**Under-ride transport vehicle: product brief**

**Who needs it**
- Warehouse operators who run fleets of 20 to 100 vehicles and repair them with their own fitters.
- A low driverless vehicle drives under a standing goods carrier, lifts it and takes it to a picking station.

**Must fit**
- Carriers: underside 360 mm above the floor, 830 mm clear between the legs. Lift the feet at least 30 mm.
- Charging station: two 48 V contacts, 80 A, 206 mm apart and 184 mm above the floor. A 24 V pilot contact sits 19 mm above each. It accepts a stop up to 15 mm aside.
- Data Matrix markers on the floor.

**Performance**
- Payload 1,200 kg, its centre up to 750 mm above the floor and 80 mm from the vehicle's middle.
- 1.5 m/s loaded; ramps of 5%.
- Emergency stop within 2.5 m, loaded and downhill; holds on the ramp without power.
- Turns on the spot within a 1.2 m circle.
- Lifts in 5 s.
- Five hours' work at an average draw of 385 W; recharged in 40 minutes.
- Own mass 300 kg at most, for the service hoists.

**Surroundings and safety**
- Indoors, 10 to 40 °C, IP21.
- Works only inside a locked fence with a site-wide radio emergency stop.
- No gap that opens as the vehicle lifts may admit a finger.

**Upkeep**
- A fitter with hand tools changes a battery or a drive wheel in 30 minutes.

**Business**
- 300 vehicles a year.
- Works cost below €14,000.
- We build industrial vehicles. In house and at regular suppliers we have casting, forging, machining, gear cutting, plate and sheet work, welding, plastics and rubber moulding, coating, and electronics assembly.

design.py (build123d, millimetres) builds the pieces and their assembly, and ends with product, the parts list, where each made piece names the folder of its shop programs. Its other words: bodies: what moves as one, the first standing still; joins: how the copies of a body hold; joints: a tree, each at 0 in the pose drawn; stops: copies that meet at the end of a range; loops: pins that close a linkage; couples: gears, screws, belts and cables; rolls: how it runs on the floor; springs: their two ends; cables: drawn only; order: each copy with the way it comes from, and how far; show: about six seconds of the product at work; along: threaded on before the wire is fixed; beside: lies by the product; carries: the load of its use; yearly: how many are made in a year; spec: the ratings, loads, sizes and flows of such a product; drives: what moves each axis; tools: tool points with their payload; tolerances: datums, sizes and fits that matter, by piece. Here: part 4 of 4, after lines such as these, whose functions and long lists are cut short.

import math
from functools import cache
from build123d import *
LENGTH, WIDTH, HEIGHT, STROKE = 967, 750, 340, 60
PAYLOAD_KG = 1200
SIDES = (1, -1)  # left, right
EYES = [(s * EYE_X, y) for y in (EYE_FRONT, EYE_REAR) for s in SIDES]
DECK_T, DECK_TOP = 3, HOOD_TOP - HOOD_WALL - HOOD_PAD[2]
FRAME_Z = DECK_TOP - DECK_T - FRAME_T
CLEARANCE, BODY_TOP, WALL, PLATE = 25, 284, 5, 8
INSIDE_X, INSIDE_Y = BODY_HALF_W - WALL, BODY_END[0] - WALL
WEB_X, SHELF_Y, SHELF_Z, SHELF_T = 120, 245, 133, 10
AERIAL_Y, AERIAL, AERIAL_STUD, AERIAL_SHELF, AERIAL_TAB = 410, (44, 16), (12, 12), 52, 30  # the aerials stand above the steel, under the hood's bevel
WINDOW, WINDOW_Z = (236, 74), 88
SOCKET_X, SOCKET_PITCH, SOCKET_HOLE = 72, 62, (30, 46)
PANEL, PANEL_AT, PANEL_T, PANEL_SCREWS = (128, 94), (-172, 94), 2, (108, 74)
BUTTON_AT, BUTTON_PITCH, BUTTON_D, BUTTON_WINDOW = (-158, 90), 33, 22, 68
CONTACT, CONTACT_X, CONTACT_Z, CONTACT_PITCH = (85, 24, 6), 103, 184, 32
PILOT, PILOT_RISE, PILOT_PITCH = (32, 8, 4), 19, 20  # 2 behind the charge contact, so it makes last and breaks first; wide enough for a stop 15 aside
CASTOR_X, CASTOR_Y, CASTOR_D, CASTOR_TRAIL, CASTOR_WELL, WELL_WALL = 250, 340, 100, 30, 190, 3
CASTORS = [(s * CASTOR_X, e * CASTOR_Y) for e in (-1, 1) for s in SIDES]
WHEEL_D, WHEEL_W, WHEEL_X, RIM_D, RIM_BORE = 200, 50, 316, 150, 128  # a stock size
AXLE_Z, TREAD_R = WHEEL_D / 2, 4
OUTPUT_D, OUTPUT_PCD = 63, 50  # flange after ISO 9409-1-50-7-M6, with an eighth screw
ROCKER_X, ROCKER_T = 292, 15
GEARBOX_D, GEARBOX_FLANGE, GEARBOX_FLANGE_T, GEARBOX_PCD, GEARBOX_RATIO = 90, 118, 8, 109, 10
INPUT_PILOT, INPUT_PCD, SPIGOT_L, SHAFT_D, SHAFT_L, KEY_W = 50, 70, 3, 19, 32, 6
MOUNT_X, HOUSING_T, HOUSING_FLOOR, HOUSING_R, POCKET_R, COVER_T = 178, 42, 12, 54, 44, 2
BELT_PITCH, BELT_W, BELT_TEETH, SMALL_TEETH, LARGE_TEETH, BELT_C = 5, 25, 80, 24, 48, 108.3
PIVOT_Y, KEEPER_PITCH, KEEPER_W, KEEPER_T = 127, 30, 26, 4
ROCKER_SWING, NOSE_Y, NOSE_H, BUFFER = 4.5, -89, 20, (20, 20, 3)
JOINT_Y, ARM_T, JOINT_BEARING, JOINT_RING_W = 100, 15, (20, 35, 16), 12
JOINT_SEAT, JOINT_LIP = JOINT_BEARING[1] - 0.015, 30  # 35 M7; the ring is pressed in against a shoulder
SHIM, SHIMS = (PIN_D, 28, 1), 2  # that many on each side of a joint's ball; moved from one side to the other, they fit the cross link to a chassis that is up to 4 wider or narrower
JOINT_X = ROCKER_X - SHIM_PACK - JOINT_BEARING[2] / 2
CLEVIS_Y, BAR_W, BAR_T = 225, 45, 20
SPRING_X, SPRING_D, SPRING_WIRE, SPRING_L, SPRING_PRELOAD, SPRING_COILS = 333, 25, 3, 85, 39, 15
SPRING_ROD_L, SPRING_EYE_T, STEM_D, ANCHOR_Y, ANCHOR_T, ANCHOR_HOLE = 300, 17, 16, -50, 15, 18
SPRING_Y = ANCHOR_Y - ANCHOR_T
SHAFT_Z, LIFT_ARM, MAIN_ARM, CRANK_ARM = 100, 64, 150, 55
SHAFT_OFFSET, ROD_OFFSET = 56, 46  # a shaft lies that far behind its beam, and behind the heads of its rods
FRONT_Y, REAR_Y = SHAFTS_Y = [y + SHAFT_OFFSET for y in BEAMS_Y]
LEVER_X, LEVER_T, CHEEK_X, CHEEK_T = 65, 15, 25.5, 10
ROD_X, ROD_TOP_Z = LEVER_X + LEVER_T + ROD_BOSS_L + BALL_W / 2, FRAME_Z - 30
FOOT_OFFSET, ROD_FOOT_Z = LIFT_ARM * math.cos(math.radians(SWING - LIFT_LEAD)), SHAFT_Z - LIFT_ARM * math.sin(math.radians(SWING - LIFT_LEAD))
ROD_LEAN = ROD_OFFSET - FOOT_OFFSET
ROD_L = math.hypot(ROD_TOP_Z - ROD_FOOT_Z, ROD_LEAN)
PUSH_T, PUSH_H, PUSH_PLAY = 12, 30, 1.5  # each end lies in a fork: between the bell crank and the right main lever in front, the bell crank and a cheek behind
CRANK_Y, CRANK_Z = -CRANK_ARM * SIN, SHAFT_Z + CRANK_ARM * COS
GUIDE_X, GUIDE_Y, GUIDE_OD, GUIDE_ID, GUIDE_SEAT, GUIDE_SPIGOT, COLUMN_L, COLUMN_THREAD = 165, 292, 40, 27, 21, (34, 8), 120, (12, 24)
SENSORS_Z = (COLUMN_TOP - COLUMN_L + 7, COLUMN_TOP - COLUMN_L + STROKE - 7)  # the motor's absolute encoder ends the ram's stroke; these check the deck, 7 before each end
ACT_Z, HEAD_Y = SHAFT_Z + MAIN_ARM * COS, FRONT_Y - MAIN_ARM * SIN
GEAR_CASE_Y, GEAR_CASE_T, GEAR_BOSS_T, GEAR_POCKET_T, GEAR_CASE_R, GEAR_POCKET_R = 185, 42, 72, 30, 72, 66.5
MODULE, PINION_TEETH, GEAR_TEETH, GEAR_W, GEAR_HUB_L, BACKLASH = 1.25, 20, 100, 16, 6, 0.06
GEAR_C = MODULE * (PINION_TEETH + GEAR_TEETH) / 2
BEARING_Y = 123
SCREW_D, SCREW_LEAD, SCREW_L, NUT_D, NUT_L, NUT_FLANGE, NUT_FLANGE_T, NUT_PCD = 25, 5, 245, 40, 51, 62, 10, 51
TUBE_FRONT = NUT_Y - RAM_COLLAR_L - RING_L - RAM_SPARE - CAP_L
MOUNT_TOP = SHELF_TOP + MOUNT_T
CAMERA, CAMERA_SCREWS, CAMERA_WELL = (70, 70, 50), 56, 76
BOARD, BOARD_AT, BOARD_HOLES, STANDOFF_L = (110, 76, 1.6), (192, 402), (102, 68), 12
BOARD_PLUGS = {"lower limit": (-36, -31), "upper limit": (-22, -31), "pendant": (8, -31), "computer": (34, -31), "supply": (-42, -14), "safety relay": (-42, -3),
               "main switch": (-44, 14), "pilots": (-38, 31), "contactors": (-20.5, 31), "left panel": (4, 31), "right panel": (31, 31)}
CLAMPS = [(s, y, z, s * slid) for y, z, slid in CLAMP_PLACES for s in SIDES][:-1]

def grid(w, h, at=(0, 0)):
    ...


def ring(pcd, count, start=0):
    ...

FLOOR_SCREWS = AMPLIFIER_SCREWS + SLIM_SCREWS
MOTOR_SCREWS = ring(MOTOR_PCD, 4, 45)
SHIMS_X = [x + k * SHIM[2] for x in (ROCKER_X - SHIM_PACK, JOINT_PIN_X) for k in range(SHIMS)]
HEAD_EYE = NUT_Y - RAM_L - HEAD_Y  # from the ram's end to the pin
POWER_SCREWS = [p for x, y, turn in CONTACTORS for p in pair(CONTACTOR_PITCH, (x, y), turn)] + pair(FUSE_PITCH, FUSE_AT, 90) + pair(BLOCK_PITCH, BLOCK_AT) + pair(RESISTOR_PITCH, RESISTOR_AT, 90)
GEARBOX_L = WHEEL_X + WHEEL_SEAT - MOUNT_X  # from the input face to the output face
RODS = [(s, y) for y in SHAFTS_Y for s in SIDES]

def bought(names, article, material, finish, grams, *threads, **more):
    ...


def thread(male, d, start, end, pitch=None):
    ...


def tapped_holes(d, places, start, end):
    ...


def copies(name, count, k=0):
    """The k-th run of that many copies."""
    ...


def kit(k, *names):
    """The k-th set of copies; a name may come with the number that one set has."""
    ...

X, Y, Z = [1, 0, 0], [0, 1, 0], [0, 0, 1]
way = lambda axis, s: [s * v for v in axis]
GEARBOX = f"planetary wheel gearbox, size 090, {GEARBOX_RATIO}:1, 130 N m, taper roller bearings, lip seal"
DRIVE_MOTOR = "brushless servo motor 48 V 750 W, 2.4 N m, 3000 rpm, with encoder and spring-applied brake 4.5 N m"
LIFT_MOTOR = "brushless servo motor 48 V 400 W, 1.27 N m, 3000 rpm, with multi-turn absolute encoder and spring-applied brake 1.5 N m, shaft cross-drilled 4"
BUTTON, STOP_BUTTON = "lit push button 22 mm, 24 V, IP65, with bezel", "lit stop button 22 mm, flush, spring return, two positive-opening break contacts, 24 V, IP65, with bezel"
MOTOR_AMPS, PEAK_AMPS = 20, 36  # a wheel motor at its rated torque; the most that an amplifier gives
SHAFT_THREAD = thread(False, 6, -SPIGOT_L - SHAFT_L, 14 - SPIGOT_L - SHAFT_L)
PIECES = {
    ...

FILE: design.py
    **bought("Gearbox output", GEARBOX, "steel", "bright steel", 1300, *tapped_holes(6, ring(OUTPUT_PCD, 8), GEARBOX_L, GEARBOX_L - 14)), **bought("Gearbox input", GEARBOX, "steel", "bright steel", 400, SHAFT_THREAD),
    **bought("Drive motor", DRIVE_MOTOR, "aluminium and steel", "black paint", 2850, *tapped_holes(6, MOTOR_SCREWS, 0, 12)), **bought("Drive rotor", DRIVE_MOTOR, "steel", "bright steel", 800, SHAFT_THREAD),
    **bought("Lift motor", LIFT_MOTOR, "aluminium and steel", "black paint", 1300), **bought("Lift rotor", LIFT_MOTOR, "steel", "bright steel", 400),
    **bought("Gearbox pulley", f"timing pulley HTD 5M, {LARGE_TEETH} teeth, {BELT_W} mm belt, bore {SHAFT_D} with keyway", "aluminium 6061", "aluminium", 300),
    **bought("Motor pulley", f"timing pulley HTD 5M, {SMALL_TEETH} teeth, {BELT_W} mm belt, bore {SHAFT_D} with keyway", "steel", "blackened steel", 170),
    **bought("Drive belt", f"timing belt HTD 5M, {BELT_W} wide, endless, {BELT_PITCH * BELT_TEETH} long, {BELT_TEETH} teeth", "rubber", "black rubber", 34, flexible=True),

    **bought("Battery", "lithium-ion battery 48 V 30 Ah, with protection circuit (BMS) and thermistor, fuse base and touch-proof socket", "cased cells", "#2b4f8c plastic", 14000),
    **bought("Battery plug", "keyed two-pole battery plug 48 V 120 A, touch-proof", "plastic", "blue plastic", 45), **bought("Battery fuse", "fuse 80 A 80 V DC in a touch-proof plug-in carrier", "plastic", "orange plastic", 60),
    **bought("Precharge resistor", "wire-wound resistor 100 ohm 25 W in an aluminium case", "aluminium", "aluminium", 22),
    **bought("Aerial", "low dome aerial 868 MHz and 2.4 GHz, stud M12 x 1", "plastic", "black plastic", 45, thread(True, AERIAL_STUD[0], 0, -AERIAL_STUD[1], 1)),
    **bought("Main fuse", "fuse holder with fuse 125 A 80 V DC", "plastic", "grey plastic", 150), **bought("Terminal block", "two-pole distribution terminal block 125 A, with fused outlets 63 A and 10 A", "plastic", "grey plastic", 220),
    **bought("Main switch", "battery main switch 48 V 150 A, lockable, with an auxiliary contact 24 V 3 A that opens first", "plastic", "black plastic", 300), **bought("Contactor", "DC contactor 48 V 150 A, coil 24 V 2 W with suppressor, mirror contact", "plastic", "black plastic", 430),
    **bought("Servo amplifier", f"servo amplifier 48 V, {MOTOR_AMPS} A lasting, {PEAK_AMPS} A peak, 24 V logic supply, CAN, safe stop 1 and safe torque off, brake output", "aluminium", "black paint", 650),
    **bought("Converter", "isolated DC converter 48 V to 24 V 150 W, fused", "aluminium", "aluminium", 600), **bought("Safety relay", "two-channel safety relay 24 V, monitored manual reset, instant contacts and contacts delayed 2.5 s", "plastic", "yellow plastic", 350),
    **bought("Stop receiver", "wireless emergency stop receiver 24 V 3 W, with aerial socket", "plastic", "yellow plastic", 480),
    **bought("Vehicle computer", "fanless vehicle computer 24 V 15 W, with gyro, CAN and wireless LAN", "aluminium", "dark grey paint", 700),
    **bought("Marker camera", "Data Matrix positioning camera with ring light, 24 V 6 W", "plastic", "#2f7d46 plastic", 200, *tapped_holes(4, grid(CAMERA_SCREWS, CAMERA_SCREWS), 0, 10)),
    **bought("Lift limit switch", "inductive proximity sensor M8 x 1, 24 V", "stainless steel", "bright steel", 15, thread(True, 8, 0, 22, 1)),
    **bought("Service socket", "panel socket with lid for the hand pendant, 24 V, IP65", "zinc", "#9a9da0 paint", 160),
    **{k: v for name, article, colour in (("Green button", BUTTON, "#1f9a45"), ("White button", BUTTON, "#f0f0ea"), ("Stop button", STOP_BUTTON, "#d21f1f"), ("Blue button", BUTTON, "#1f5fd0"))
       for k, v in bought(name, article, "plastic", f"{colour} plastic", 35, thread(True, BUTTON_D, 0, PANEL_T + 3, 1)).items()},
    **bought("Button bezel", "front ring M22 x 1 for a push button", "brass", "chrome", 6, thread(False, BUTTON_D, 0, 4, 1)),
}

SIDE_NAMES = list(enumerate(zip(("left", "right"), SIDES)))
CORNERS = ("front left", "front right", "rear left", "rear right")
SHAFT_NAMES = ("front lever", "rear lever")
ACTUATOR = kit(0, "Gear case", "Gear cover", ("Clevis lug", 2), ("Gear cover screw, thread lock", 4), "Clevis pin", "Clevis circlip", ("Spindle bearing outer ring", 2), "Bearing circlip", "Lift motor", ("Lift motor screw, thread lock", 4),
               "Actuator tube", "Tube flange", ("Tube screw, thread lock", 4), "Guide cap", ("Cap screw, thread lock", 4), "Ram wiper", "Grease plug")
lever_set = lambda k: kit(k, "Lever tube", "Lift lever", "Bell crank", ("Lever bush", 2), "Push pin", "Push spacer", "Push circlip", ("Lower rod ball", 2), ("Rod boss", 2), ("Lower rod bolt, thread lock", 2))

BODIES = {
    "chassis": ["Floor plate-1"],
    "deck": kit(0, "Lift frame", ("Frame lug", 4), ("Lug screw, thread lock", 8), ("Finger guard", 2), "Frame rib", ("Column seat", 2), ("Centring post", 4), ("Guide column", 2), ("Column screw, thread lock", 2), "Deck plate", ("Hood pad", 2), ("Seat ring", 4), "Hood", ("Lifting eye", 4), ("Upper rod ball", 4), ("Upper rod bolt, thread lock", 4)),
    "front lever": lever_set(0) + kit(0, ("Main lever", 2), "Head pin", "Head bearing ball") + copies("Pin spacer", 2, 1) + kit(2, "Axle keeper", ("Keeper screw, thread lock", 2)),
    "rear lever": lever_set(1) + kit(0, "Crank cheek"),
    "push rod": kit(0, "Push rod", ("Push rod bush", 2)),
    "cross link": kit(0, ("Cross arm", 2), "Cross bar", ("Arm screw, thread lock", 4), "Clevis bush", ("Joint bearing ring", 2)),
    "actuator": ACTUATOR,
    "spindle": kit(0, ("Spindle bearing inner ring", 2), "Ball screw", "Spindle key", "Spindle gear", "Spindle lock nut"),
    "lift rotor": kit(0, "Lift rotor", "Pinion", "Pinion pin"),
    "ram": kit(0, "Ball nut", "Ram", ("Ball nut screw, thread lock", 6), "Piston ring", "Swivel head", "Head bearing ring"),
}
ON_THE_FLOOR = {"left rocker": 0, "right rocker": 0}  # level ground holds the rockers there
JOINTS = [{"name": "lift", "type": "slide", "on": "chassis", "moves": "deck", "at": [GUIDE_X, GUIDE_Y, FRAME_Z], "axis": Z, "range": [0, STROKE], "after": ON_THE_FLOOR}]
LOOPS, COUPLES, DRIVES, SPRINGS, STOPS, JOINS = [], [], [], [], [], []
# Pressed bushes and plugs, the spring pin, the clinch nuts and the spindle's inner rings are drawn at their fitted sizes, without the oversize that holds them


def hinge(name, on, at, axis, **more):
    JOINTS.append({"name": name, "type": "hinge", "on": on, "moves": name, "at": list(at), "axis": axis, **more})


def join(kind, piece, *others):
    JOINS.extend([piece, other, kind] for other in others)


# Wheel drives: servo motor, 2:1 belt and planetary gearbox on a sprung rocker
# The amplifiers' peak current bounds the wheels to 1620 N, and the spring brakes give 1800 N. With 1460 kg they stop from 1.5 m/s in 0.9 m on the level and 1.5 m down a 5 % ramp; one alone holds 900 N against the ramp's 716.
WHEEL_RATIO, MOTOR_TORQUE, EFFICIENCY = GEARBOX_RATIO * LARGE_TEETH / SMALL_TEETH, 2.4, 0.94
WHEEL_TORQUE = MOTOR_TORQUE * WHEEL_RATIO * EFFICIENCY
for k, (side, s) in SIDE_NAMES:
    n, rocker_body = k + 1, f"{side} rocker"
    BODIES[rocker_body] = kit(k, "Rocker", "Rocker hub", ("Rocker bush", 2), "Wheel gearbox", ("Gearbox screw, thread lock", 8), "Belt housing", ("Housing screw, thread lock", 4), "Drive motor", ("Drive motor screw, thread lock", 4), "Drive belt",
                              "Belt cover", ("Belt cover screw, thread lock", 6), "Joint bearing ball", "Joint pin", ("Joint shim", len(SHIMS_X)), "Pin spacer", "Spring circlip")
    BODIES[f"{side} spring rod"] = kit(k, "Spring rod", "Spring washer", "Spring nut")
    BODIES[f"{side} wheel"] = kit(k, "Gearbox output", "Wheel centre", "Tyre", ("Wheel screw, thread lock", 8))
    BODIES[f"{side} gear input"] = kit(k, "Gearbox input", "Gearbox pulley") + kit(2 * k, "Pulley washer", "Pulley screw, thread lock")
    BODIES[f"{side} rotor"] = kit(k, "Drive rotor", "Motor pulley") + kit(2 * k + 1, "Pulley washer", "Pulley screw, thread lock")
    hinge(rocker_body, "chassis", (s * ROCKER_X, PIVOT_Y, AXLE_Z), X, range=[-ROCKER_SWING, ROCKER_SWING])
    hinge(f"{side} spring rod", rocker_body, (s * SPRING_X, JOINT_Y, ACT_Z), X)
    LOOPS.append({"between": [f"{side} spring rod", "chassis"], "type": "slot", "at": [s * SPRING_X, ANCHOR_Y - ANCHOR_T / 2, ACT_Z], "axis": X, "along": Y})  # the rod slides and tilts in the anchor's wide hole
    hinge(f"{side} wheel", rocker_body, (s * WHEEL_X, 0, AXLE_Z), X)
    hinge(f"{side} gear input", rocker_body, (s * MOUNT_X, 0, AXLE_Z), X)
    hinge(f"{side} rotor", rocker_body, (s * MOUNT_X, 0, AXLE_Z + BELT_C), X)
    COUPLES += [{"follows": f"{side} gear input", "drive": f"{side} wheel", "ratio": GEARBOX_RATIO, "between": [f"Gearbox input-{n}", f"Gearbox output-{n}"], "unit": True},
                {"follows": f"{side} rotor", "drive": f"{side} gear input", "between": [f"Motor pulley-{n}", f"Gearbox pulley-{n}"], "belt": f"Drive belt-{n}"}]
    DRIVES.append({"joint": f"{side} wheel", "by": [f"Drive motor-{n}", f"Drive rotor-{n}"], "rated": round(WHEEL_TORQUE), "peak": round(WHEEL_TORQUE * PEAK_AMPS / MOTOR_AMPS), "speed": 860, "brake": True})
    SPRINGS.append({"copy": f"Wheel spring-{n}", "from": ["chassis", [s * SPRING_X, SPRING_Y, ACT_Z]], "to": [f"{side} spring rod", [s * SPRING_X, SPRING_Y - SPRING_L, ACT_Z]]})
    STOPS += [{"joint": rocker_body, "at": e * ROCKER_SWING, "between": [f"Rocker-{n}", f"Rocker buffer-{2 * k + m}"]} for e, m in ((-1, 1), (1, 2))]
    join("weld", f"Rocker hub-{n}", f"Rocker-{n}")
    join("press", f"Rocker hub-{n}", *copies("Rocker bush", 2, k))
    join("overmould", f"Tyre-{n}", f"Wheel centre-{n}")
    join("glue", f"Rocker stop-{n}", *copies("Rocker buffer", 2, k))
    join("snap", f"Joint pin-{n}", f"Spring circlip-{n}")
    join("press", f"Cross arm-{n}", f"Joint bearing ring-{n}")
    # the chassis is MAG welded
    join("weld", "Floor plate-1", *kit(k, "Side wall", "Web", "Axle lug", "Rocker stop"))
    join("weld", f"Side wall-{n}", "Nose shell-1", "Tail shell-1", f"Spring anchor-{n}")
    join("weld", f"Castor shelf-{n}", f"Web-{n}", f"Side wall-{n}", "Nose shell-1")
    join("weld", f"Castor shelf-{n + 2}", f"Web-{n}", f"Side wall-{n}", "Tail shell-1", f"Guide sleeve-{n}")
    join("weld", f"Web-{n}", "Nose shell-1", "Tail shell-1", "Service panel-1", f"Axle saddle-{n}", f"Axle saddle-{n + 2}")
    join("weld", f"Aerial shelf-{n}", ("Nose shell-1", "Tail shell-1")[k])
    join("press", f"Guide sleeve-{n}", f"Guide bush-{n}")
    join("press", f"Battery-{n}", *kit(k, "Battery plug", "Battery fuse"))  # their sprung contacts grip
    join("glue", f"Battery strap-{n}", f"Strap pad-{n}")
    join("press", f"Battery tray-{n}", *copies("Clinch nut", 2, k))
    join("snap", f"Web-{n}", f"Grommet-{n}", f"Grommet-{n + 2}")
    join("glue", f"Hood pad-{n}", "Deck plate-1", "Hood-1")  # elastic polyurethane

join("weld", "Floor plate-1", "Nose shell-1", "Tail shell-1", "Service panel-1")
join("weld", "Service panel-1", "Tail shell-1")
join("glue", "Deck plate-1", *copies("Seat ring", 4))
join("glue", "Hood-1", *copies("Finger guard", 2))  # elastic polyurethane
join("glue", "Nose shell-1", "Nose strip-1")  # elastic polyurethane
join("glue", "Tail shell-1", "Tail strip-1")  # elastic polyurethane
for k in range(len(CASTORS)):
    join("glue", *kit(k, "Castor shelf", "Castor well"))  # elastic polyurethane, which also seals the gap to the floor plate
for k in range(len(EYES)):
    join("glue", *kit(k, "Load pad", "Pad facing"))
for k in range(len(CLAMPS)):
    join("glue", *kit(k, "Cable clamp", "Clamp pad"))

# Lift: the actuator hangs between the cross link and the main lever, so the load that it lifts also presses the drive wheels down
HEAD_AT = [0, HEAD_Y, ACT_Z]
for k, (name, y) in enumerate(zip(SHAFT_NAMES, SHAFTS_Y)):
    hinge(name, "chassis", (0, y, SHAFT_Z), X)
    join("weld", f"Lever tube-{k + 1}", *kit(k, "Lift lever", "Bell crank"))
    join("weld", f"Lift lever-{k + 1}", f"Rod boss-{2 * k + 1}")
    join("weld", f"Bell crank-{k + 1}", f"Rod boss-{2 * k + 2}")
    join("press", f"Lever tube-{k + 1}", *copies("Lever bush", 2, k))
for k, (corner, (s, y)) in enumerate(zip(CORNERS, RODS)):
    BODIES[f"{corner} rod"] = kit(k, "Lift rod sleeve", "Lower rod end", "Upper rod end", "Lower lock nut", "Upper lock nut")
    hinge(f"{corner} rod", SHAFT_NAMES[k // 2], (s * ROD_X, y - FOOT_OFFSET, ROD_FOOT_Z), X)  # both rod ends are ball joints, which work in this one plane
    LOOPS.append({"between": [f"{corner} rod", "deck"], "at": [s * ROD_X, y - ROD_OFFSET, ROD_TOP_Z], "axis": X})
hinge("push rod", "front lever", (-LEVER_X + PUSH_T / 2, FRONT_Y + CRANK_Y, CRANK_Z), X)
JOINTS.append({"name": "cross link", "type": "ball", "on": "left rocker", "moves": "cross link", "at": [JOINT_X, JOINT_Y, ACT_Z], "axis": X})
hinge("actuator", "cross link", (0, CLEVIS_Y, ACT_Z), Z)
JOINTS.append({"name": "ram", "type": "slide", "on": "actuator", "moves": "ram", "at": [0, TUBE_FRONT, ACT_Z], "axis": Y})
hinge("spindle", "actuator", (0, BEARING_Y, ACT_Z), Y)
hinge("lift rotor", "actuator", (0, GEAR_CASE_Y - GEAR_CASE_T, ACT_Z - GEAR_C), Y)
LOOPS += [{"between": ["push rod", "rear lever"], "at": [-LEVER_X + PUSH_T / 2, REAR_Y + CRANK_Y, CRANK_Z], "axis": X},
          {"between": ["cross link", "right rocker"], "type": "ball", "at": [-JOINT_X, JOINT_Y, ACT_Z], "axis": X},
          {"between": ["ram", "front lever"], "type": "ball", "at": HEAD_AT, "axis": X}]
COUPLES += [{"follows": "spindle", "drive": "ram", "ratio": -360 / SCREW_LEAD, "between": ["Ball screw-1", "Ball nut-1"], "unit": True},
            {"follows": "lift rotor", "drive": "spindle", "ratio": -GEAR_TEETH / PINION_TEETH, "between": ["Pinion-1", "Spindle gear-1"]}]
# At the motor's rated torque the ram pulls 6.5 kN, which lifts 13.5 kN at the foot of the stroke, 15.4 in its middle and 20.7 at its top.
# The amplifier's current is limited to 1.25 times the rated torque, so a stalled lift can't bend the cross bar.
DRIVES.append({"joint": "lift", "by": ["Lift motor-1", "Lift rotor-1"], "rated": 13500, "peak": 16900, "speed": 20, "brake": True})
join("weld", "Lever tube-1", *copies("Main lever", 2))
join("weld", "Lever tube-2", "Crank cheek-1")
join("press", "Push rod-1", *copies("Push rod bush", 2))
join("press", "Cross bar-1", "Clevis bush-1")
join("snap", "Gear case-1", "Bearing circlip-1")
join("weld", "Gear cover-1", *copies("Clevis lug", 2))
join("press", "Ball screw-1", *copies("Spindle bearing inner ring", 2))
join("press", "Pinion-1", "Pinion pin-1")
join("press", "Ram-1", "Piston ring-1")
join("press", "Swivel head-1", "Head bearing ring-1")
join("press", "Guide cap-1", "Ram wiper-1")
join("press", "Actuator tube-1", "Grease plug-1")
join("glue", "Ram-1", "Swivel head-1")  # strong thread lock: it takes the ball nut's torque
join("weld", "Lift frame-1", *kit(0, "Frame rib", ("Column seat", 2), ("Centring post", 4)))

for k, (corner, (x, y)) in enumerate(zip(CORNERS, CASTORS)):
    BODIES[f"{corner} swivel"], BODIES[f"{corner} castor"] = kit(k, "Castor fork"), kit(k, "Castor wheels")
    hinge(f"{corner} swivel", "chassis", (x, y, SHELF_Z), Z)
    hinge(f"{corner} castor", f"{corner} swivel", (x, y + CASTOR_TRAIL, CASTOR_D / 2), X)


# Order of assembly

def put(pieces, towards=None, travel=40, path=None):
    step = {"put": [pieces] if isinstance(pieces, str) else pieces}
    return {**step, "path": path} if path else {**step, "from": towards, "travel": travel} if towards else step


def both(name, travel, towards=None, count=1, s=1):
    """The left copies, then the right ones: each from its own side, or from the other if s is -1."""
    return [put(copies(name, count, k), towards or way(X, s * side), travel) for k, side in enumerate(SIDES)]


def group(name, *steps):
    return {"group": name, "steps": list(steps)}


UP, DOWN, FRONT, REAR, LEFT, RIGHT = Z, way(Z, -1), way(Y, -1), Y, X, way(X, -1)


def lever_group(k):
    inner = [put("Main lever-1", LEFT, 110), put("Main lever-2", RIGHT, 110)] if k == 0 else [put("Crank cheek-1", RIGHT, 110)]
    return group(f"{SHAFT_NAMES[k]} set", put(f"Lever tube-{k + 1}"), *inner, put(f"Lift lever-{k + 1}", LEFT, 70), put(f"Bell crank-{k + 1}", RIGHT, 70),
                 put(f"Rod boss-{2 * k + 1}", LEFT), put(f"Rod boss-{2 * k + 2}", RIGHT), put(f"Lever bush-{2 * k + 1}", LEFT), put(f"Lever bush-{2 * k + 2}", RIGHT),
                 put(f"Lever axle-{k + 1}", LEFT, 270))


def drive_group(k):
    (side, s), n = SIDE_NAMES[k][1], k + 1
    out, within = way(X, s), way(X, -s)
    return [group(f"{side} drive unit", put(f"Rocker-{n}"), put(f"Rocker hub-{n}", out, 70), put(f"Rocker bush-{2 * k + 1}", within), put(f"Rocker bush-{2 * k + 2}", out),
                  put(kit(k, "Wheel gearbox", "Gearbox output", "Gearbox input"), within, 70), put(copies("Gearbox screw, thread lock", 8, k), within, 130), put(f"Belt housing-{n}", within), put(copies("Housing screw, thread lock", 4, k), within, 60),
                  put(kit(k, "Drive motor", "Drive rotor"), out), put(copies("Drive motor screw, thread lock", 4, k), within, 60),
                  put(f"Gearbox pulley-{n}", within, 50), put(f"Motor pulley-{n}", within, 50), {"put": [f"Drive belt-{n}"], "in_place": "wound"},  # the belt is slid on with its two pulleys
                  put(copies("Pulley washer", 2, k), within), put(copies("Pulley screw, thread lock", 2, k), within), put(f"Belt cover-{n}", within), put(copies("Belt cover screw, thread lock", 6, k), within)),
            put(f"@{side} drive unit", path=[[0, 22, 0], [0, 0, 300]]), put(f"Rocker axle-{n}", out, 130), put(f"Axle keeper-{n}", out), put(copies("Keeper screw, thread lock", 2, k), out),
            group(f"{side} wheel", put(f"Wheel centre-{n}"), put(f"Tyre-{n}", out, 60)),
            put(f"@{side} wheel", out, 70), put(copies("Wheel screw, thread lock", 8, k), out)]


ROD_UP = [0, -ROD_LEAN / ROD_L, (ROD_TOP_Z - ROD_FOOT_Z) / ROD_L]


def rod_end_group(k, end, towards):
    return group(f"{CORNERS[k]} {end.lower()} end", put(kit(k, f"{end} rod end", f"{end} rod ball")), put(f"{end} lock nut-{k + 1}", towards))


def rod_foot_steps(k):
    out = way(X, RODS[k][0])
    return [rod_end_group(k, "Lower", ROD_UP), put(f"@{CORNERS[k]} lower end", out, 60), put(f"Lower rod bolt, thread lock-{k + 1}", out, 45)]


def rod_steps(k):
    """A sleeve gets its upper end and its lug on the bench; in the vehicle it is screwed onto its foot, and turned until the lug meets a height gauge."""
    corner, (s, _), n = CORNERS[k], RODS[k], k + 1
    return [rod_end_group(k, "Upper", way(ROD_UP, -1)),
            group(f"{corner} lift rod", put(f"Lift rod sleeve-{n}"), put(f"@{corner} upper end", ROD_UP), put(f"Frame lug-{n}", way(X, s)), put(f"Upper rod bolt, thread lock-{n}", way(X, -s), 45)),
            put(f"@{corner} lift rod", ROD_UP, 200)]


def arm_steps(k):
    (side, s), n = SIDE_NAMES[k][1], k + 1
    return [group(f"{side} arm", put(f"Cross arm-{n}"), put(kit(k, "Joint bearing ring", "Joint bearing ball"), way(X, s))), put(f"@{side} arm", way(X, s)), put(copies("Arm screw, thread lock", 2, k), way(X, s))]


def joint_steps(k):
    """Shims fill the gap between ball and rocker; those that are left over go under the pin's head."""
    (side, s), shims = SIDE_NAMES[k][1], copies("Joint shim", len(SHIMS_X), k)
    return [*[put(shim, UP, 60) for shim in shims[:SHIMS]], group(f"{side} joint pin", put(f"Joint pin-{k + 1}"), *[put(shim, way(X, s), 80) for shim in shims[SHIMS:]]), put(f"@{side} joint pin", way(X, -s), 85)]


def contact_steps(k):
    n = k + 1
    return [group(f"insulator {n}", put(f"Contact insulator-{n}"), put(f"Pilot contact-{n}", REAR), put(copies("Pilot contact screw", 2, k), FRONT)), put(f"@insulator {n}", REAR),
            *[put(f"{name}-{n}", path=[[0, -8, 0], [0, 0, 140]]) for name in ("Contact gasket", "Contact backing")]]


def panel_steps(k):
    (side, s), n = SIDE_NAMES[k][1], k + 1
    return [group(f"{side} panel", put(f"Button panel-{n}"), put(kit(k, "Green button", "White button", "Stop button", "Blue button"), way(X, -s)), put(copies("Button bezel", 4, k), way(X, s))),
            put(f"@{side} panel", way(X, s), 50), put(copies("Panel screw, thread lock", 4, k), way(X, s))]


ORDER = [
    # chassis
    put("Floor plate-1"), put(kit(0, ("Web", 2), ("Axle lug", 2), ("Rocker stop", 2)), UP), put(copies("Axle saddle", 4), UP, 90), put("Service panel-1", UP, 120), put(copies("Castor shelf", 4), UP),
    put(copies("Guide sleeve", 2), UP), *both("Side wall", 40), put("Nose shell-1", FRONT, 250), put("Tail shell-1", REAR, 250),
    *[put(f"Spring anchor-{k + 1}", path=[[-s * 6, 0, 0], [0, 0, 100]]) for k, s in enumerate(SIDES)], put(copies("Aerial shelf", 2), UP),
    put(copies("Guide bush", 2), UP), put(copies("Rocker buffer", 4), REAR), put(copies("Castor well", 4), DOWN, 120),
    put("Nose strip-1", FRONT), put("Tail strip-1", REAR),
    # camera and the electronics on the floor
    group("camera", put("Camera bracket-1"), put("Marker camera-1", UP), put(copies("Camera screw", 4), DOWN)), put("@camera", UP, 280), put(copies("Bracket screw, thread lock", 4), UP, 280),
    put(kit(0, ("Servo amplifier", 3), "Converter", "Safety relay", "Stop receiver"), UP, 280), put(copies("Floor screw", len(FLOOR_SCREWS)), UP, 280),
    # the harness is laid and clamped
    *[put(f"Grommet-{k + 1}", path=[[-s * 20, 0, 0], [0, 0, 260]]) for k, s in enumerate(2 * SIDES)],
    *[step for k, (s, *_) in enumerate(CLAMPS) for step in (group(f"cable clamp {k + 1}", put(f"Cable clamp-{k + 1}"), put(f"Clamp pad-{k + 1}", DOWN)), put(f"@cable clamp {k + 1}", UP, 260),
                                                              put(f"Clamp screw, thread lock-{k + 1}", path=[[-s * 20, 0, 0], [0, 0, 260]]))],
    # the whole linkage is built on the bench, and drops into its four saddles
    lever_group(0), lever_group(1), group("push rod", put("Push rod-1"), put(copies("Push rod bush", 2), RIGHT)),
    group("linkage", put("@push rod"), put(["@front lever set", "@rear lever set"], path=[[-4, 0, 0], [0, 0, -300]]), put(copies("Push spacer", 2), UP, 130), put(copies("Push pin", 2), RIGHT, 70), put(copies("Push circlip", 2), LEFT, 10),
          *[step for k in range(4) for step in rod_foot_steps(k)]),
    put("@linkage", UP, 260), put(copies("Axle screw, thread lock", 4), UP, 230),
    # electrics on the rear shelves
    group("control tray", put("Control tray-1"), put(kit(0, "Vehicle computer", ("Standoff", 4)), UP), put(copies("Unit screw", len(POWER_SCREWS) + 4)[-4:], UP, 70)),
    group("power tray", put("Power tray-1"), put(kit(0, ("Contactor", 2), "Main fuse", "Terminal block", "Precharge resistor"), UP), put(copies("Unit screw", len(POWER_SCREWS)), UP, 80)),
    put(["@control tray", "@power tray"], UP, 160), put(copies("Tray screw, thread lock", 10)[4:], UP, 160), put("Interface board-1", UP, 160), put(copies("Board screw", 4), UP, 160),
    # drive units, springs, and the cross link with the actuator
    *drive_group(0), *drive_group(1), put(copies("Spring rod", 2), path=[[0, 154, 0], [0, 0, 90]]), put(copies("Pin spacer", 2), UP, 100),
    group("cross link", put("Cross bar-1"), put("Clevis bush-1", UP), *arm_steps(0), *arm_steps(1)),
    group("lift motor", put(kit(0, "Lift motor", "Lift rotor")), put("Pinion-1", REAR), put("Pinion pin-1", [math.cos(math.pi / PINION_TEETH), 0, math.sin(math.pi / PINION_TEETH)])),
    group("gear cover", put("Gear cover-1"), put(copies("Clevis lug", 2), REAR)),
    group("ram", put("Ram-1"), put("Piston ring-1", FRONT, 200)), group("guide cap", put("Guide cap-1"), put("Ram wiper-1", FRONT)),
    group("swivel head", put("Swivel head-1"), put(kit(0, "Head bearing ring", "Head bearing ball"), LEFT), put("Pin spacer-3", LEFT), put("Pin spacer-4", RIGHT)),
    group("spindle", put(kit(0, "Ball screw", "Ball nut")), put("@ram", FRONT, 60), put(copies("Ball nut screw, thread lock", 6), REAR, 25)),
    group("actuator", put("Gear case-1"), *[put(kit(k, "Spindle bearing outer ring", "Spindle bearing inner ring"), REAR, 70) for k in (0, 1)], put("Bearing circlip-1", REAR),
          put("@spindle", FRONT, 80), put("Spindle key-1", path=[[10, 0, 0], [0, 40, 0]]), put("Spindle gear-1", REAR), put("Spindle lock nut-1", REAR),
          put("@lift motor", FRONT, 45), put(copies("Lift motor screw, thread lock", 4), FRONT, 18), put("Actuator tube-1", FRONT, 420), put("Tube flange-1", FRONT, 420), put("@guide cap", FRONT, 200),
          *[put(f"Cap screw, thread lock-{k + 1}", [x, 0, z], 12) for k, (x, z) in enumerate(ring(2, 4, 45))], put("@swivel head", FRONT),
          put(copies("Tube screw, thread lock", 4), FRONT, 25), put("Grease plug-1", UP), put("@gear cover", REAR), put(copies("Gear cover screw, thread lock", 4), REAR),
          put("@cross link", REAR, 180), put("Clevis pin-1", UP, 50), put("Clevis circlip-1", DOWN, 10)),
    put("@actuator", UP, 200), *joint_steps(0), *joint_steps(1),
    *both("Spring circlip", 6), *[put(copies(name, 2), path=[[0, -travel, 0], [0, 0, 80]]) for name, travel in (("Wheel spring", 138), ("Spring washer", 53), ("Spring nut", 50))],
    put("Head pin-1", LEFT, 74), put("Axle keeper-3", LEFT, 20), put(copies("Keeper screw, thread lock", 2, 2), LEFT, 20), *[step for k in range(4) for step in rod_steps(k)],
    # castors and electrics
    *[put(kit(k, "Castor plate", "Castor fork", "Castor wheels"), DOWN, 140) for k in range(4)], put(copies("Castor screw, thread lock", 16), DOWN, 140),
    put(kit(0, "Main switch", "Service socket"), REAR, 90), put(copies("Service screw", 4), REAR, 50),
    *contact_steps(0), *contact_steps(1), put(copies("Contact sleeve", 6), REAR), put(copies("Charge contact", 2), REAR), put(copies("Contact bar", 2), UP, 130),
    put(copies("Contact screw", 6), REAR, 50), put(copies("Contact nut", 6), path=[[0, -16, 0], [0, 0, 120]]), put(copies("Aerial", 2), UP),
    *[step for n in (1, 2) for step in (group(f"limit switch {n}", put(f"Lift limit switch-{n}"), put(f"Switch lock nut-{n}", REAR)), put(f"@limit switch {n}", path=[[0, 12, 0], [-30, 0, 0], [0, 0, 160]]))],
    *[group(f"battery tray {k + 1}", put(f"Battery tray-{k + 1}"), put(copies("Clinch nut", 2, k), DOWN)) for k in (0, 1)], put(["@battery tray 1", "@battery tray 2"], UP, 160),
    put(copies("Tray screw, thread lock", 4), UP, 160), put(copies("Battery", 2), UP, 160),
    *[group(f"strap {n}", put(f"Battery strap-{n}"), put(f"Strap pad-{n}", DOWN, 140)) for n in (1, 2)], put(["@strap 1", "@strap 2"], UP, 160), put(copies("Strap screw, thread lock", 8), UP, 160), *panel_steps(0), *panel_steps(1),
    put(copies("Battery fuse", 2), UP), put(copies("Battery plug", 2), path=[[0, 20, 0], [0, 0, 40]]),
    # deck: with the four eyes out the hood lifts off, and the batteries can be unplugged; eight screws from above then free the frame; the load pads are laid beside the vehicle
    group("lift frame", put("Lift frame-1"), put(kit(0, "Frame rib", ("Column seat", 2), ("Centring post", 4)), DOWN), put(copies("Guide column", 2), DOWN), put(copies("Column screw, thread lock", 2), UP)),
    put("@lift frame", UP, 160), put(copies("Lug screw, thread lock", 8), UP),
    group("shell", put("Hood-1"), put(copies("Finger guard", 2), DOWN, 80)),
    group("hood", put("Deck plate-1"), put(kit(0, ("Hood pad", 2), ("Seat ring", 4)), UP), put("@shell", UP, 150)), put("@hood", UP, 150), put(copies("Lifting eye", 4), UP),
    *[step for n in (1, 2, 3, 4) for step in (group(f"load pad {n}", put(f"Load pad-{n}"), put(f"Pad facing-{n}", DOWN)), put(f"@load pad {n}", UP))],
]


# Harness. Its plugs, its lugs and the cores inside each sheath are left out

def cable(d, finish, *corners, ends_on="chassis"):
    """Straight runs with bends of three diameters. Its last end may lie on a moving body, which the bend before it follows."""
    points = [Vector(p) for p in corners]
    runs = [(b - a).normalized() for a, b in zip(points, points[1:])]
    spots = [(points[0], runs[0])]
    for corner, before, after in zip(points[1:], runs, runs[1:]):
        reach = 3 * d * math.tan(math.radians(before.get_angle(after)) / 2)
        spots += [(corner - before * reach, before), (corner + after * reach, after)]
    spots.append((points[-1], runs[-1]))
    return {"d": d, "finish": finish, "through": [[ends_on if k >= len(spots) - 3 else "chassis", [round(v, 1) for v in p], [round(v, 3) for v in run]] for k, (p, run) in enumerate(spots)]}


def on_plug(name, z, aside=0):
    """Down from that height onto a plug of the interface board."""
    x, y = (sum(v) for v in zip(BOARD_AT, BOARD_PLUGS[name], (aside, 0)))
    return (x, y, z), (x, y, MOUNT_TOP + STANDOFF_L + BOARD[2] + 6)


def down_to_floor(x, y, z):
    """A signal lead's way from above the crossing power leads, along the left web's foot, and up to the interface board."""
    return (x, -55, 72), (x + 13, -20, 72), (x + 13, 22, 37), (x + 13, y, 37), (x + 13, y, z)


def mirrored(s, *corners):
    return [(s * x, y, z) for x, y, z in corners]


plus, minus = (lambda *corners: cable(8, "red rubber", *corners)), (lambda *corners: cable(8, "black rubber", *corners))  # 16 mm2, insulation for 125 C
signal, wire = (lambda *corners, **more: cable(6, "grey rubber", *corners, **more)), (lambda *corners: cable(3, "grey rubber", *corners))

# 48 V, 125 A: each battery > its own fuse 80 A and plug > main fuse > main switch > terminal block; the minus leads end on the terminal block too. Switched off and with both plugs drawn, it is dead behind the charge contactor, even at the charger.
# 48 V charge, 80 A: contacts > charge contactor > the main fuse, on the batteries' side of the main switch, so the charger feeds nothing past the open switch.
# 24 V from the charger: pilot contacts > fuse 2 A > the main switch's auxiliary contact > the charge contactor's coil, which has no other supply. Off the charger, or switched off, it cannot close, whatever the controller does.
#   The coil returns through two transistors in series, one held on by the safety relay and one by the controller. The controller reads the contactor's mirror contact, and does not leave the charger with a welded one.
#   Behind the auxiliary contact, two silicon diodes in series also feed the interface board, so a flat vehicle wakes and can be charged, and one that is locked off stays dead.
# 48 V drives, 35 A lasting, 75 A peak, all in 10 mm2 or more: terminal block, fuse 63 A > drive contactor > right > left > lift amplifier. A resistor across the contactor keeps their capacitors charged, so it closes without inrush.
#   Each amplifier feeds its motor and brake by the orange cable and reads its encoder by the green one.
# 24 V, 6 A: terminal block, fuse 10 A > converter > interface board > computer and camera, safety relay and stop receiver, button lamps, limit switches, contactor coils, pendant socket;
#   and converter > lift > left > right amplifier, for logic, encoders and brakes, so no position is lost in a stop.
# The vehicle has no scanner or bumper, and works only inside a fence. The fence's gate switches and mushroom buttons, and each fitter's hand transmitter, are its emergency stop: they act by radio, and a lost signal stops it too.
#   A gate stays locked until the vehicles stand. The flush red buttons are for stopping a vehicle at hand; the safety relay keeps that stop until it is reset.
# Stop circuit, two channels: the wireless receiver and both red buttons > safety relay. Its instant contacts make the amplifiers brake by their motors at 1 m/s2 (1.1 m from full speed; loaded down a 5 % ramp, 1.8 m in 2.4 s);
#   2.5 s later its delayed contacts take the torque off and drop both contactors, and the spring brakes close on a vehicle that stands. If the supply fails, they close at once.
# Reset: a blue button > interface board > the drive contactor's mirror contact > the relay's monitored reset input, by copper alone. The relay stays off until then, and also if the contactor has welded.
# CAN: computer > interface board and pendant socket; computer > lift > left > right amplifier, and each battery's BMS. The grey cables between the amplifiers also carry their 24 V and the relay's stop lines.
# Radio: stop receiver > the aerial at the nose; computer > the aerial at the tail.
CABLES = [
    plus((-264, -103, 283), (-264, -77, 283), (-111, -77, 283), (-111, -77, 38), (-111, 242, 38), (-111, 242, 182), (-239, 242, 182), (-239, 278, 182)),
    plus((176, -103, 283), (176, -68, 283), (103, -68, 283), (103, -68, 38), (-84, -68, 38), (-84, 233, 38), (-84, 233, 182), (-250, 233, 182), (-250, 278, 182)),
    minus((-280, -103, 283), (-280, -68, 283), (-102, -68, 283), (-102, -68, 38), (-102, 224, 38), (-102, 224, 194), (-259, 224, 194), (-259, 375, 194)),
    minus((160, -103, 283), (160, -77, 283), (111, -77, 283), (111, -77, 38), (-93, -77, 38), (-93, 215, 38), (-93, 215, 194), (-268, 215, 194), (-268, 375, 194)),
    plus((-240, 336, 186), (-240, 336, 236), (-34, 402, 236), (-34, 402, 111)),
    plus((-16, 402, 111), (-16, 402, 262), (-264, 402, 262), (-264, 402, 198)),
    plus((-250, 336, 186), (-250, 336, 252), (-194, 372, 252), (-194, 372, 218)),
    plus((-166, 372, 218), (-166, 372, 246), (-135, 411, 246), (-135, 411, CONTACT_Z), (-135, 436, CONTACT_Z)),
    minus((-280, 382, 198), (-280, 382, 272), (30, 382, 272), (71, 411, 272), (71, 411, CONTACT_Z), (71, 436, CONTACT_Z)),
    plus((-287, 402, 198), (-287, 402, 246), (-315, 332, 246), (-315, 332, 218)),
    plus((-315, 295, 211), (-315, 266, 211), (-315, 205, 176), (-93, 205, 176), (-93, 205, 47), (-93, -102, 47), (-170, -102, 47)),
    minus((-279, 375, 194), (-279, 262, 194), (-279, 196, 185), (-84, 196, 185), (-84, 196, 47), (-84, -112, 47), (-170, -112, 47)),
    cable(14, "black rubber", (-170, -126, 50), (170, -126, 50)),
    cable(14, "black rubber", (170, -102, 50), (80, -102, 50), (80, 25, 50), (94, 62, 48), (94, 135, 48), (136, 135, 50)),
    *[wire((-206, y, 162), (-206, y, 211), (-290, terminal, 211), (-306, terminal, 211)) for y, terminal in ((298, 332), (282, 304))],
    cable(6, "black rubber", (-136, 165, 66), (136, 165, 66)),
    cable(6, "black rubber", (-244, 402, 194), (-216, 402, 194), (-216, 260, 162), (-216, 160, 162), (-216, 160, 83)),
    cable(6, "black rubber", (-136, 170, 57), (60, 170, 57), (114, 185, 47), (114, 215, 37), (114, 388, 37), (114, 388, 188), *on_plug("supply", 188)),
    *[cable(9, "orange rubber", *mirrored(s, (250, -130, 83), (250, -130, 114), (262, -66, 114), (262, -66, 256), (253, -15, 256)), ends_on=f"{side} rocker") for _, (side, s) in SIDE_NAMES],
    *[cable(6, "green rubber", *mirrored(s, (190, -130, 83), (190, -130, 103), (276, -66, 103), (276, -66, 256), (280, -15, 256)), ends_on=f"{side} rocker") for _, (side, s) in SIDE_NAMES],
    cable(9, "orange rubber", (216, 160, 83), (216, 160, 165), (216, 76, 165), (110, 76, 165), (47, 74, 155), ends_on="actuator"),
    cable(6, "green rubber", (156, 160, 83), (156, 160, 182), (112, 92, 182), (85, 52, 172), (47, 52, 155), ends_on="actuator"),
    signal((282, 348, 208), (282, 348, 230), *on_plug("computer", 230)),
    signal((228, 348, 208), (228, 348, 230), (196, 310, 230), (196, 262, 180), (196, 230, 180), (104, 230, 180), (104, 230, 62), (104, 190, 62), (136, 190, 62)),
    signal((170, -114, 50), (68, -114, 50), (68, 28, 50), (83, 65, 52), (83, 152, 52), (136, 152, 52)),
    signal((-170, -140, 50), (170, -140, 50)),
    *[cable(5, "grey rubber", *mirrored(s, (133, -120, 200), (106, -120, 200), (106, -120, 66), (170, -120, 66))) for s in SIDES],
    signal((255, 348, 208), (255, 348, 240), (205, 305, 240), (205, 262, 190), (205, 219, 190), (70, 219, 190), (70, 219, 88), (70, 0, 88), (49, 0, 88)),
    signal((SOCKET_X, 403, WINDOW_Z), (SOCKET_X, 380, WINDOW_Z), (SOCKET_X, 380, 224), *on_plug("pendant", 224)),
    signal((-50, -363, 151), (-50, -363, 175), (-50, -327, 175), (-50, -327, 37), (87, -327, 37), (87, -176, 37), (87, -141, 63), (87, -100, 72), *down_to_floor(87, 399, 197), *on_plug("safety relay", 197)),
    signal((-46, -384, 151), (-46, -384, 185), (53, -367, 185), (53, -367, 161)),
    *[wire((x, y, low), (x, y, 250), (0, e * AERIAL_Y, 250), (0, e * AERIAL_Y, BODY_TOP - AERIAL_STUD[1])) for e, x, y, low in ((-1, 81, -385, 161), (1, 308, 348, 208))],
    signal((-70, -363, 151), (-70, -363, 175), (-100, -340, 175), (-100, -340, 37), (-87, -280, 37), (-87, -180, 37), (-87, -152, 50), (-170, -152, 50)),
    *[signal(*mirrored(s, (326, -141.5, 73.5), (302, -141.5, 73.5), (278, -162, 90), (170, -162, 90), (140, -162, 68), (110, -162, 68), (110, -174, 37)), *rest)
      for s, rest in zip(SIDES, ([(110, -333.5, 37), (-10, -333.5, 37), (-10, -406, 37), (-10, -406, 147), (-40, -406, 147)], [(-110, -406, 37), (-110, -406, 147), (-80, -406, 147)]))],
    *[signal(*mirrored(s, (326, -141.5, 106.5), (290, -141.5, 106.5), (265, -149, 106.5), (172, -149, 106.5), (138, -149, 72)), (x, -149, 72), *down_to_floor(x, y, z), *on_plug(f"{side} panel", z))
      for (_, (side, s)), (x, y, z) in zip(SIDE_NAMES, ((94, 409, 206), (80, 391, 214)))],
    *[wire(*mirrored(s, (326, *a), (312, *a), (312, *b), (326, *b))) for s in SIDES for a, b in (((-149, 111), (-172, 111)), ((-177, 104), (-177, 74)))],
    wire((GUIDE_X, 333.5, SENSORS_Z[0]), (GUIDE_X, 346, SENSORS_Z[0]), (156, 346, 200), *on_plug("lower limit", 200)),
    wire((GUIDE_X, 333.5, SENSORS_Z[1]), *on_plug("upper limit", SENSORS_Z[1])),
    *[wire((x, INSIDE_Y - 2.5, CONTACT_Z + PILOT_RISE), (x, 434, CONTACT_Z + PILOT_RISE), (x + 22, 434, z), *on_plug("pilots", z, aside))
      for x, z, aside in ((CONTACT_X - PILOT_PITCH / 2, 206, -1.5), (PILOT_PITCH / 2 - CONTACT_X, 218, 1.5))],
    cable(4, "grey rubber", (0, 402, WINDOW_Z), (30, 402, WINDOW_Z), (30, 402, 152), (40, 422, 152), (120, 422, 152), (120, 422, 182), *on_plug("main switch", 182)),
    signal((-180, 399, 170), (-180, 428, 170), (-180, 428, 232), *on_plug("contactors", 232)),
    cable(4, "grey rubber", (-205, 362, 165), (-315, 362, 165), (-315, 345, 165)),
]

M7_SEAT = [-0.01, 0.015]  # about the size as drawn
TOLERANCES = {"Cross arm": {"features": [{"at": [0, 0, ARM_T - JOINT_RING_W / 2], "d": JOINT_SEAT, "size": M7_SEAT}]},
              "Swivel head": {"features": [{"at": [0, JOINT_SEAT / 2, HEAD_EYE], "size": M7_SEAT}]}}

product = {
    "name": "Under-ride automated guided vehicle with lifting deck",
    "yearly": 300,
    "pieces": PIECES, "bodies": BODIES, "joins": JOINS, "joints": JOINTS, "loops": LOOPS, "couples": COUPLES, "drives": DRIVES, "springs": SPRINGS, "stops": STOPS,
    "tools": [{"on": "Deck plate-1", "at": [0, 0, DECK_TOP], "payload_kg": PAYLOAD_KG}],
    "rolls": {"along": FRONT, "wheels": [[f"{side} wheel", f"Tyre-{k + 1}"] for k, (side, _) in SIDE_NAMES] + [[f"{corner} castor", f"Castor wheels-{k + 1}"] for k, corner in enumerate(CORNERS)]},
    "cables": CABLES, "tolerances": TOLERANCES,
    "order": ORDER,
    "show": [{"move": {"roll": 600}, "seconds": 1.5}, {"move": {"lift": STROKE, **ON_THE_FLOOR}, "seconds": 1.5}, {"move": {"roll": 0}, "seconds": 1.5}, {"move": {"lift": 0, **ON_THE_FLOOR}, "seconds": 1.5}],
    "carries": [{"on": copies("Lifting eye", 4), "newtons": round(PAYLOAD_KG * 9.81)}],  # the carrier rests on the load pads, which then stand in the eyes' places
    "beside": kit(0, ("Load pad", 4), ("Pad facing", 4)),
    "spec": {"size": [WIDTH, LENGTH, None], "grams": 260000, "volts": 48, "watts": 385, "ip": 21, "run_hours": 5, "celsius": [10, 40]},
}
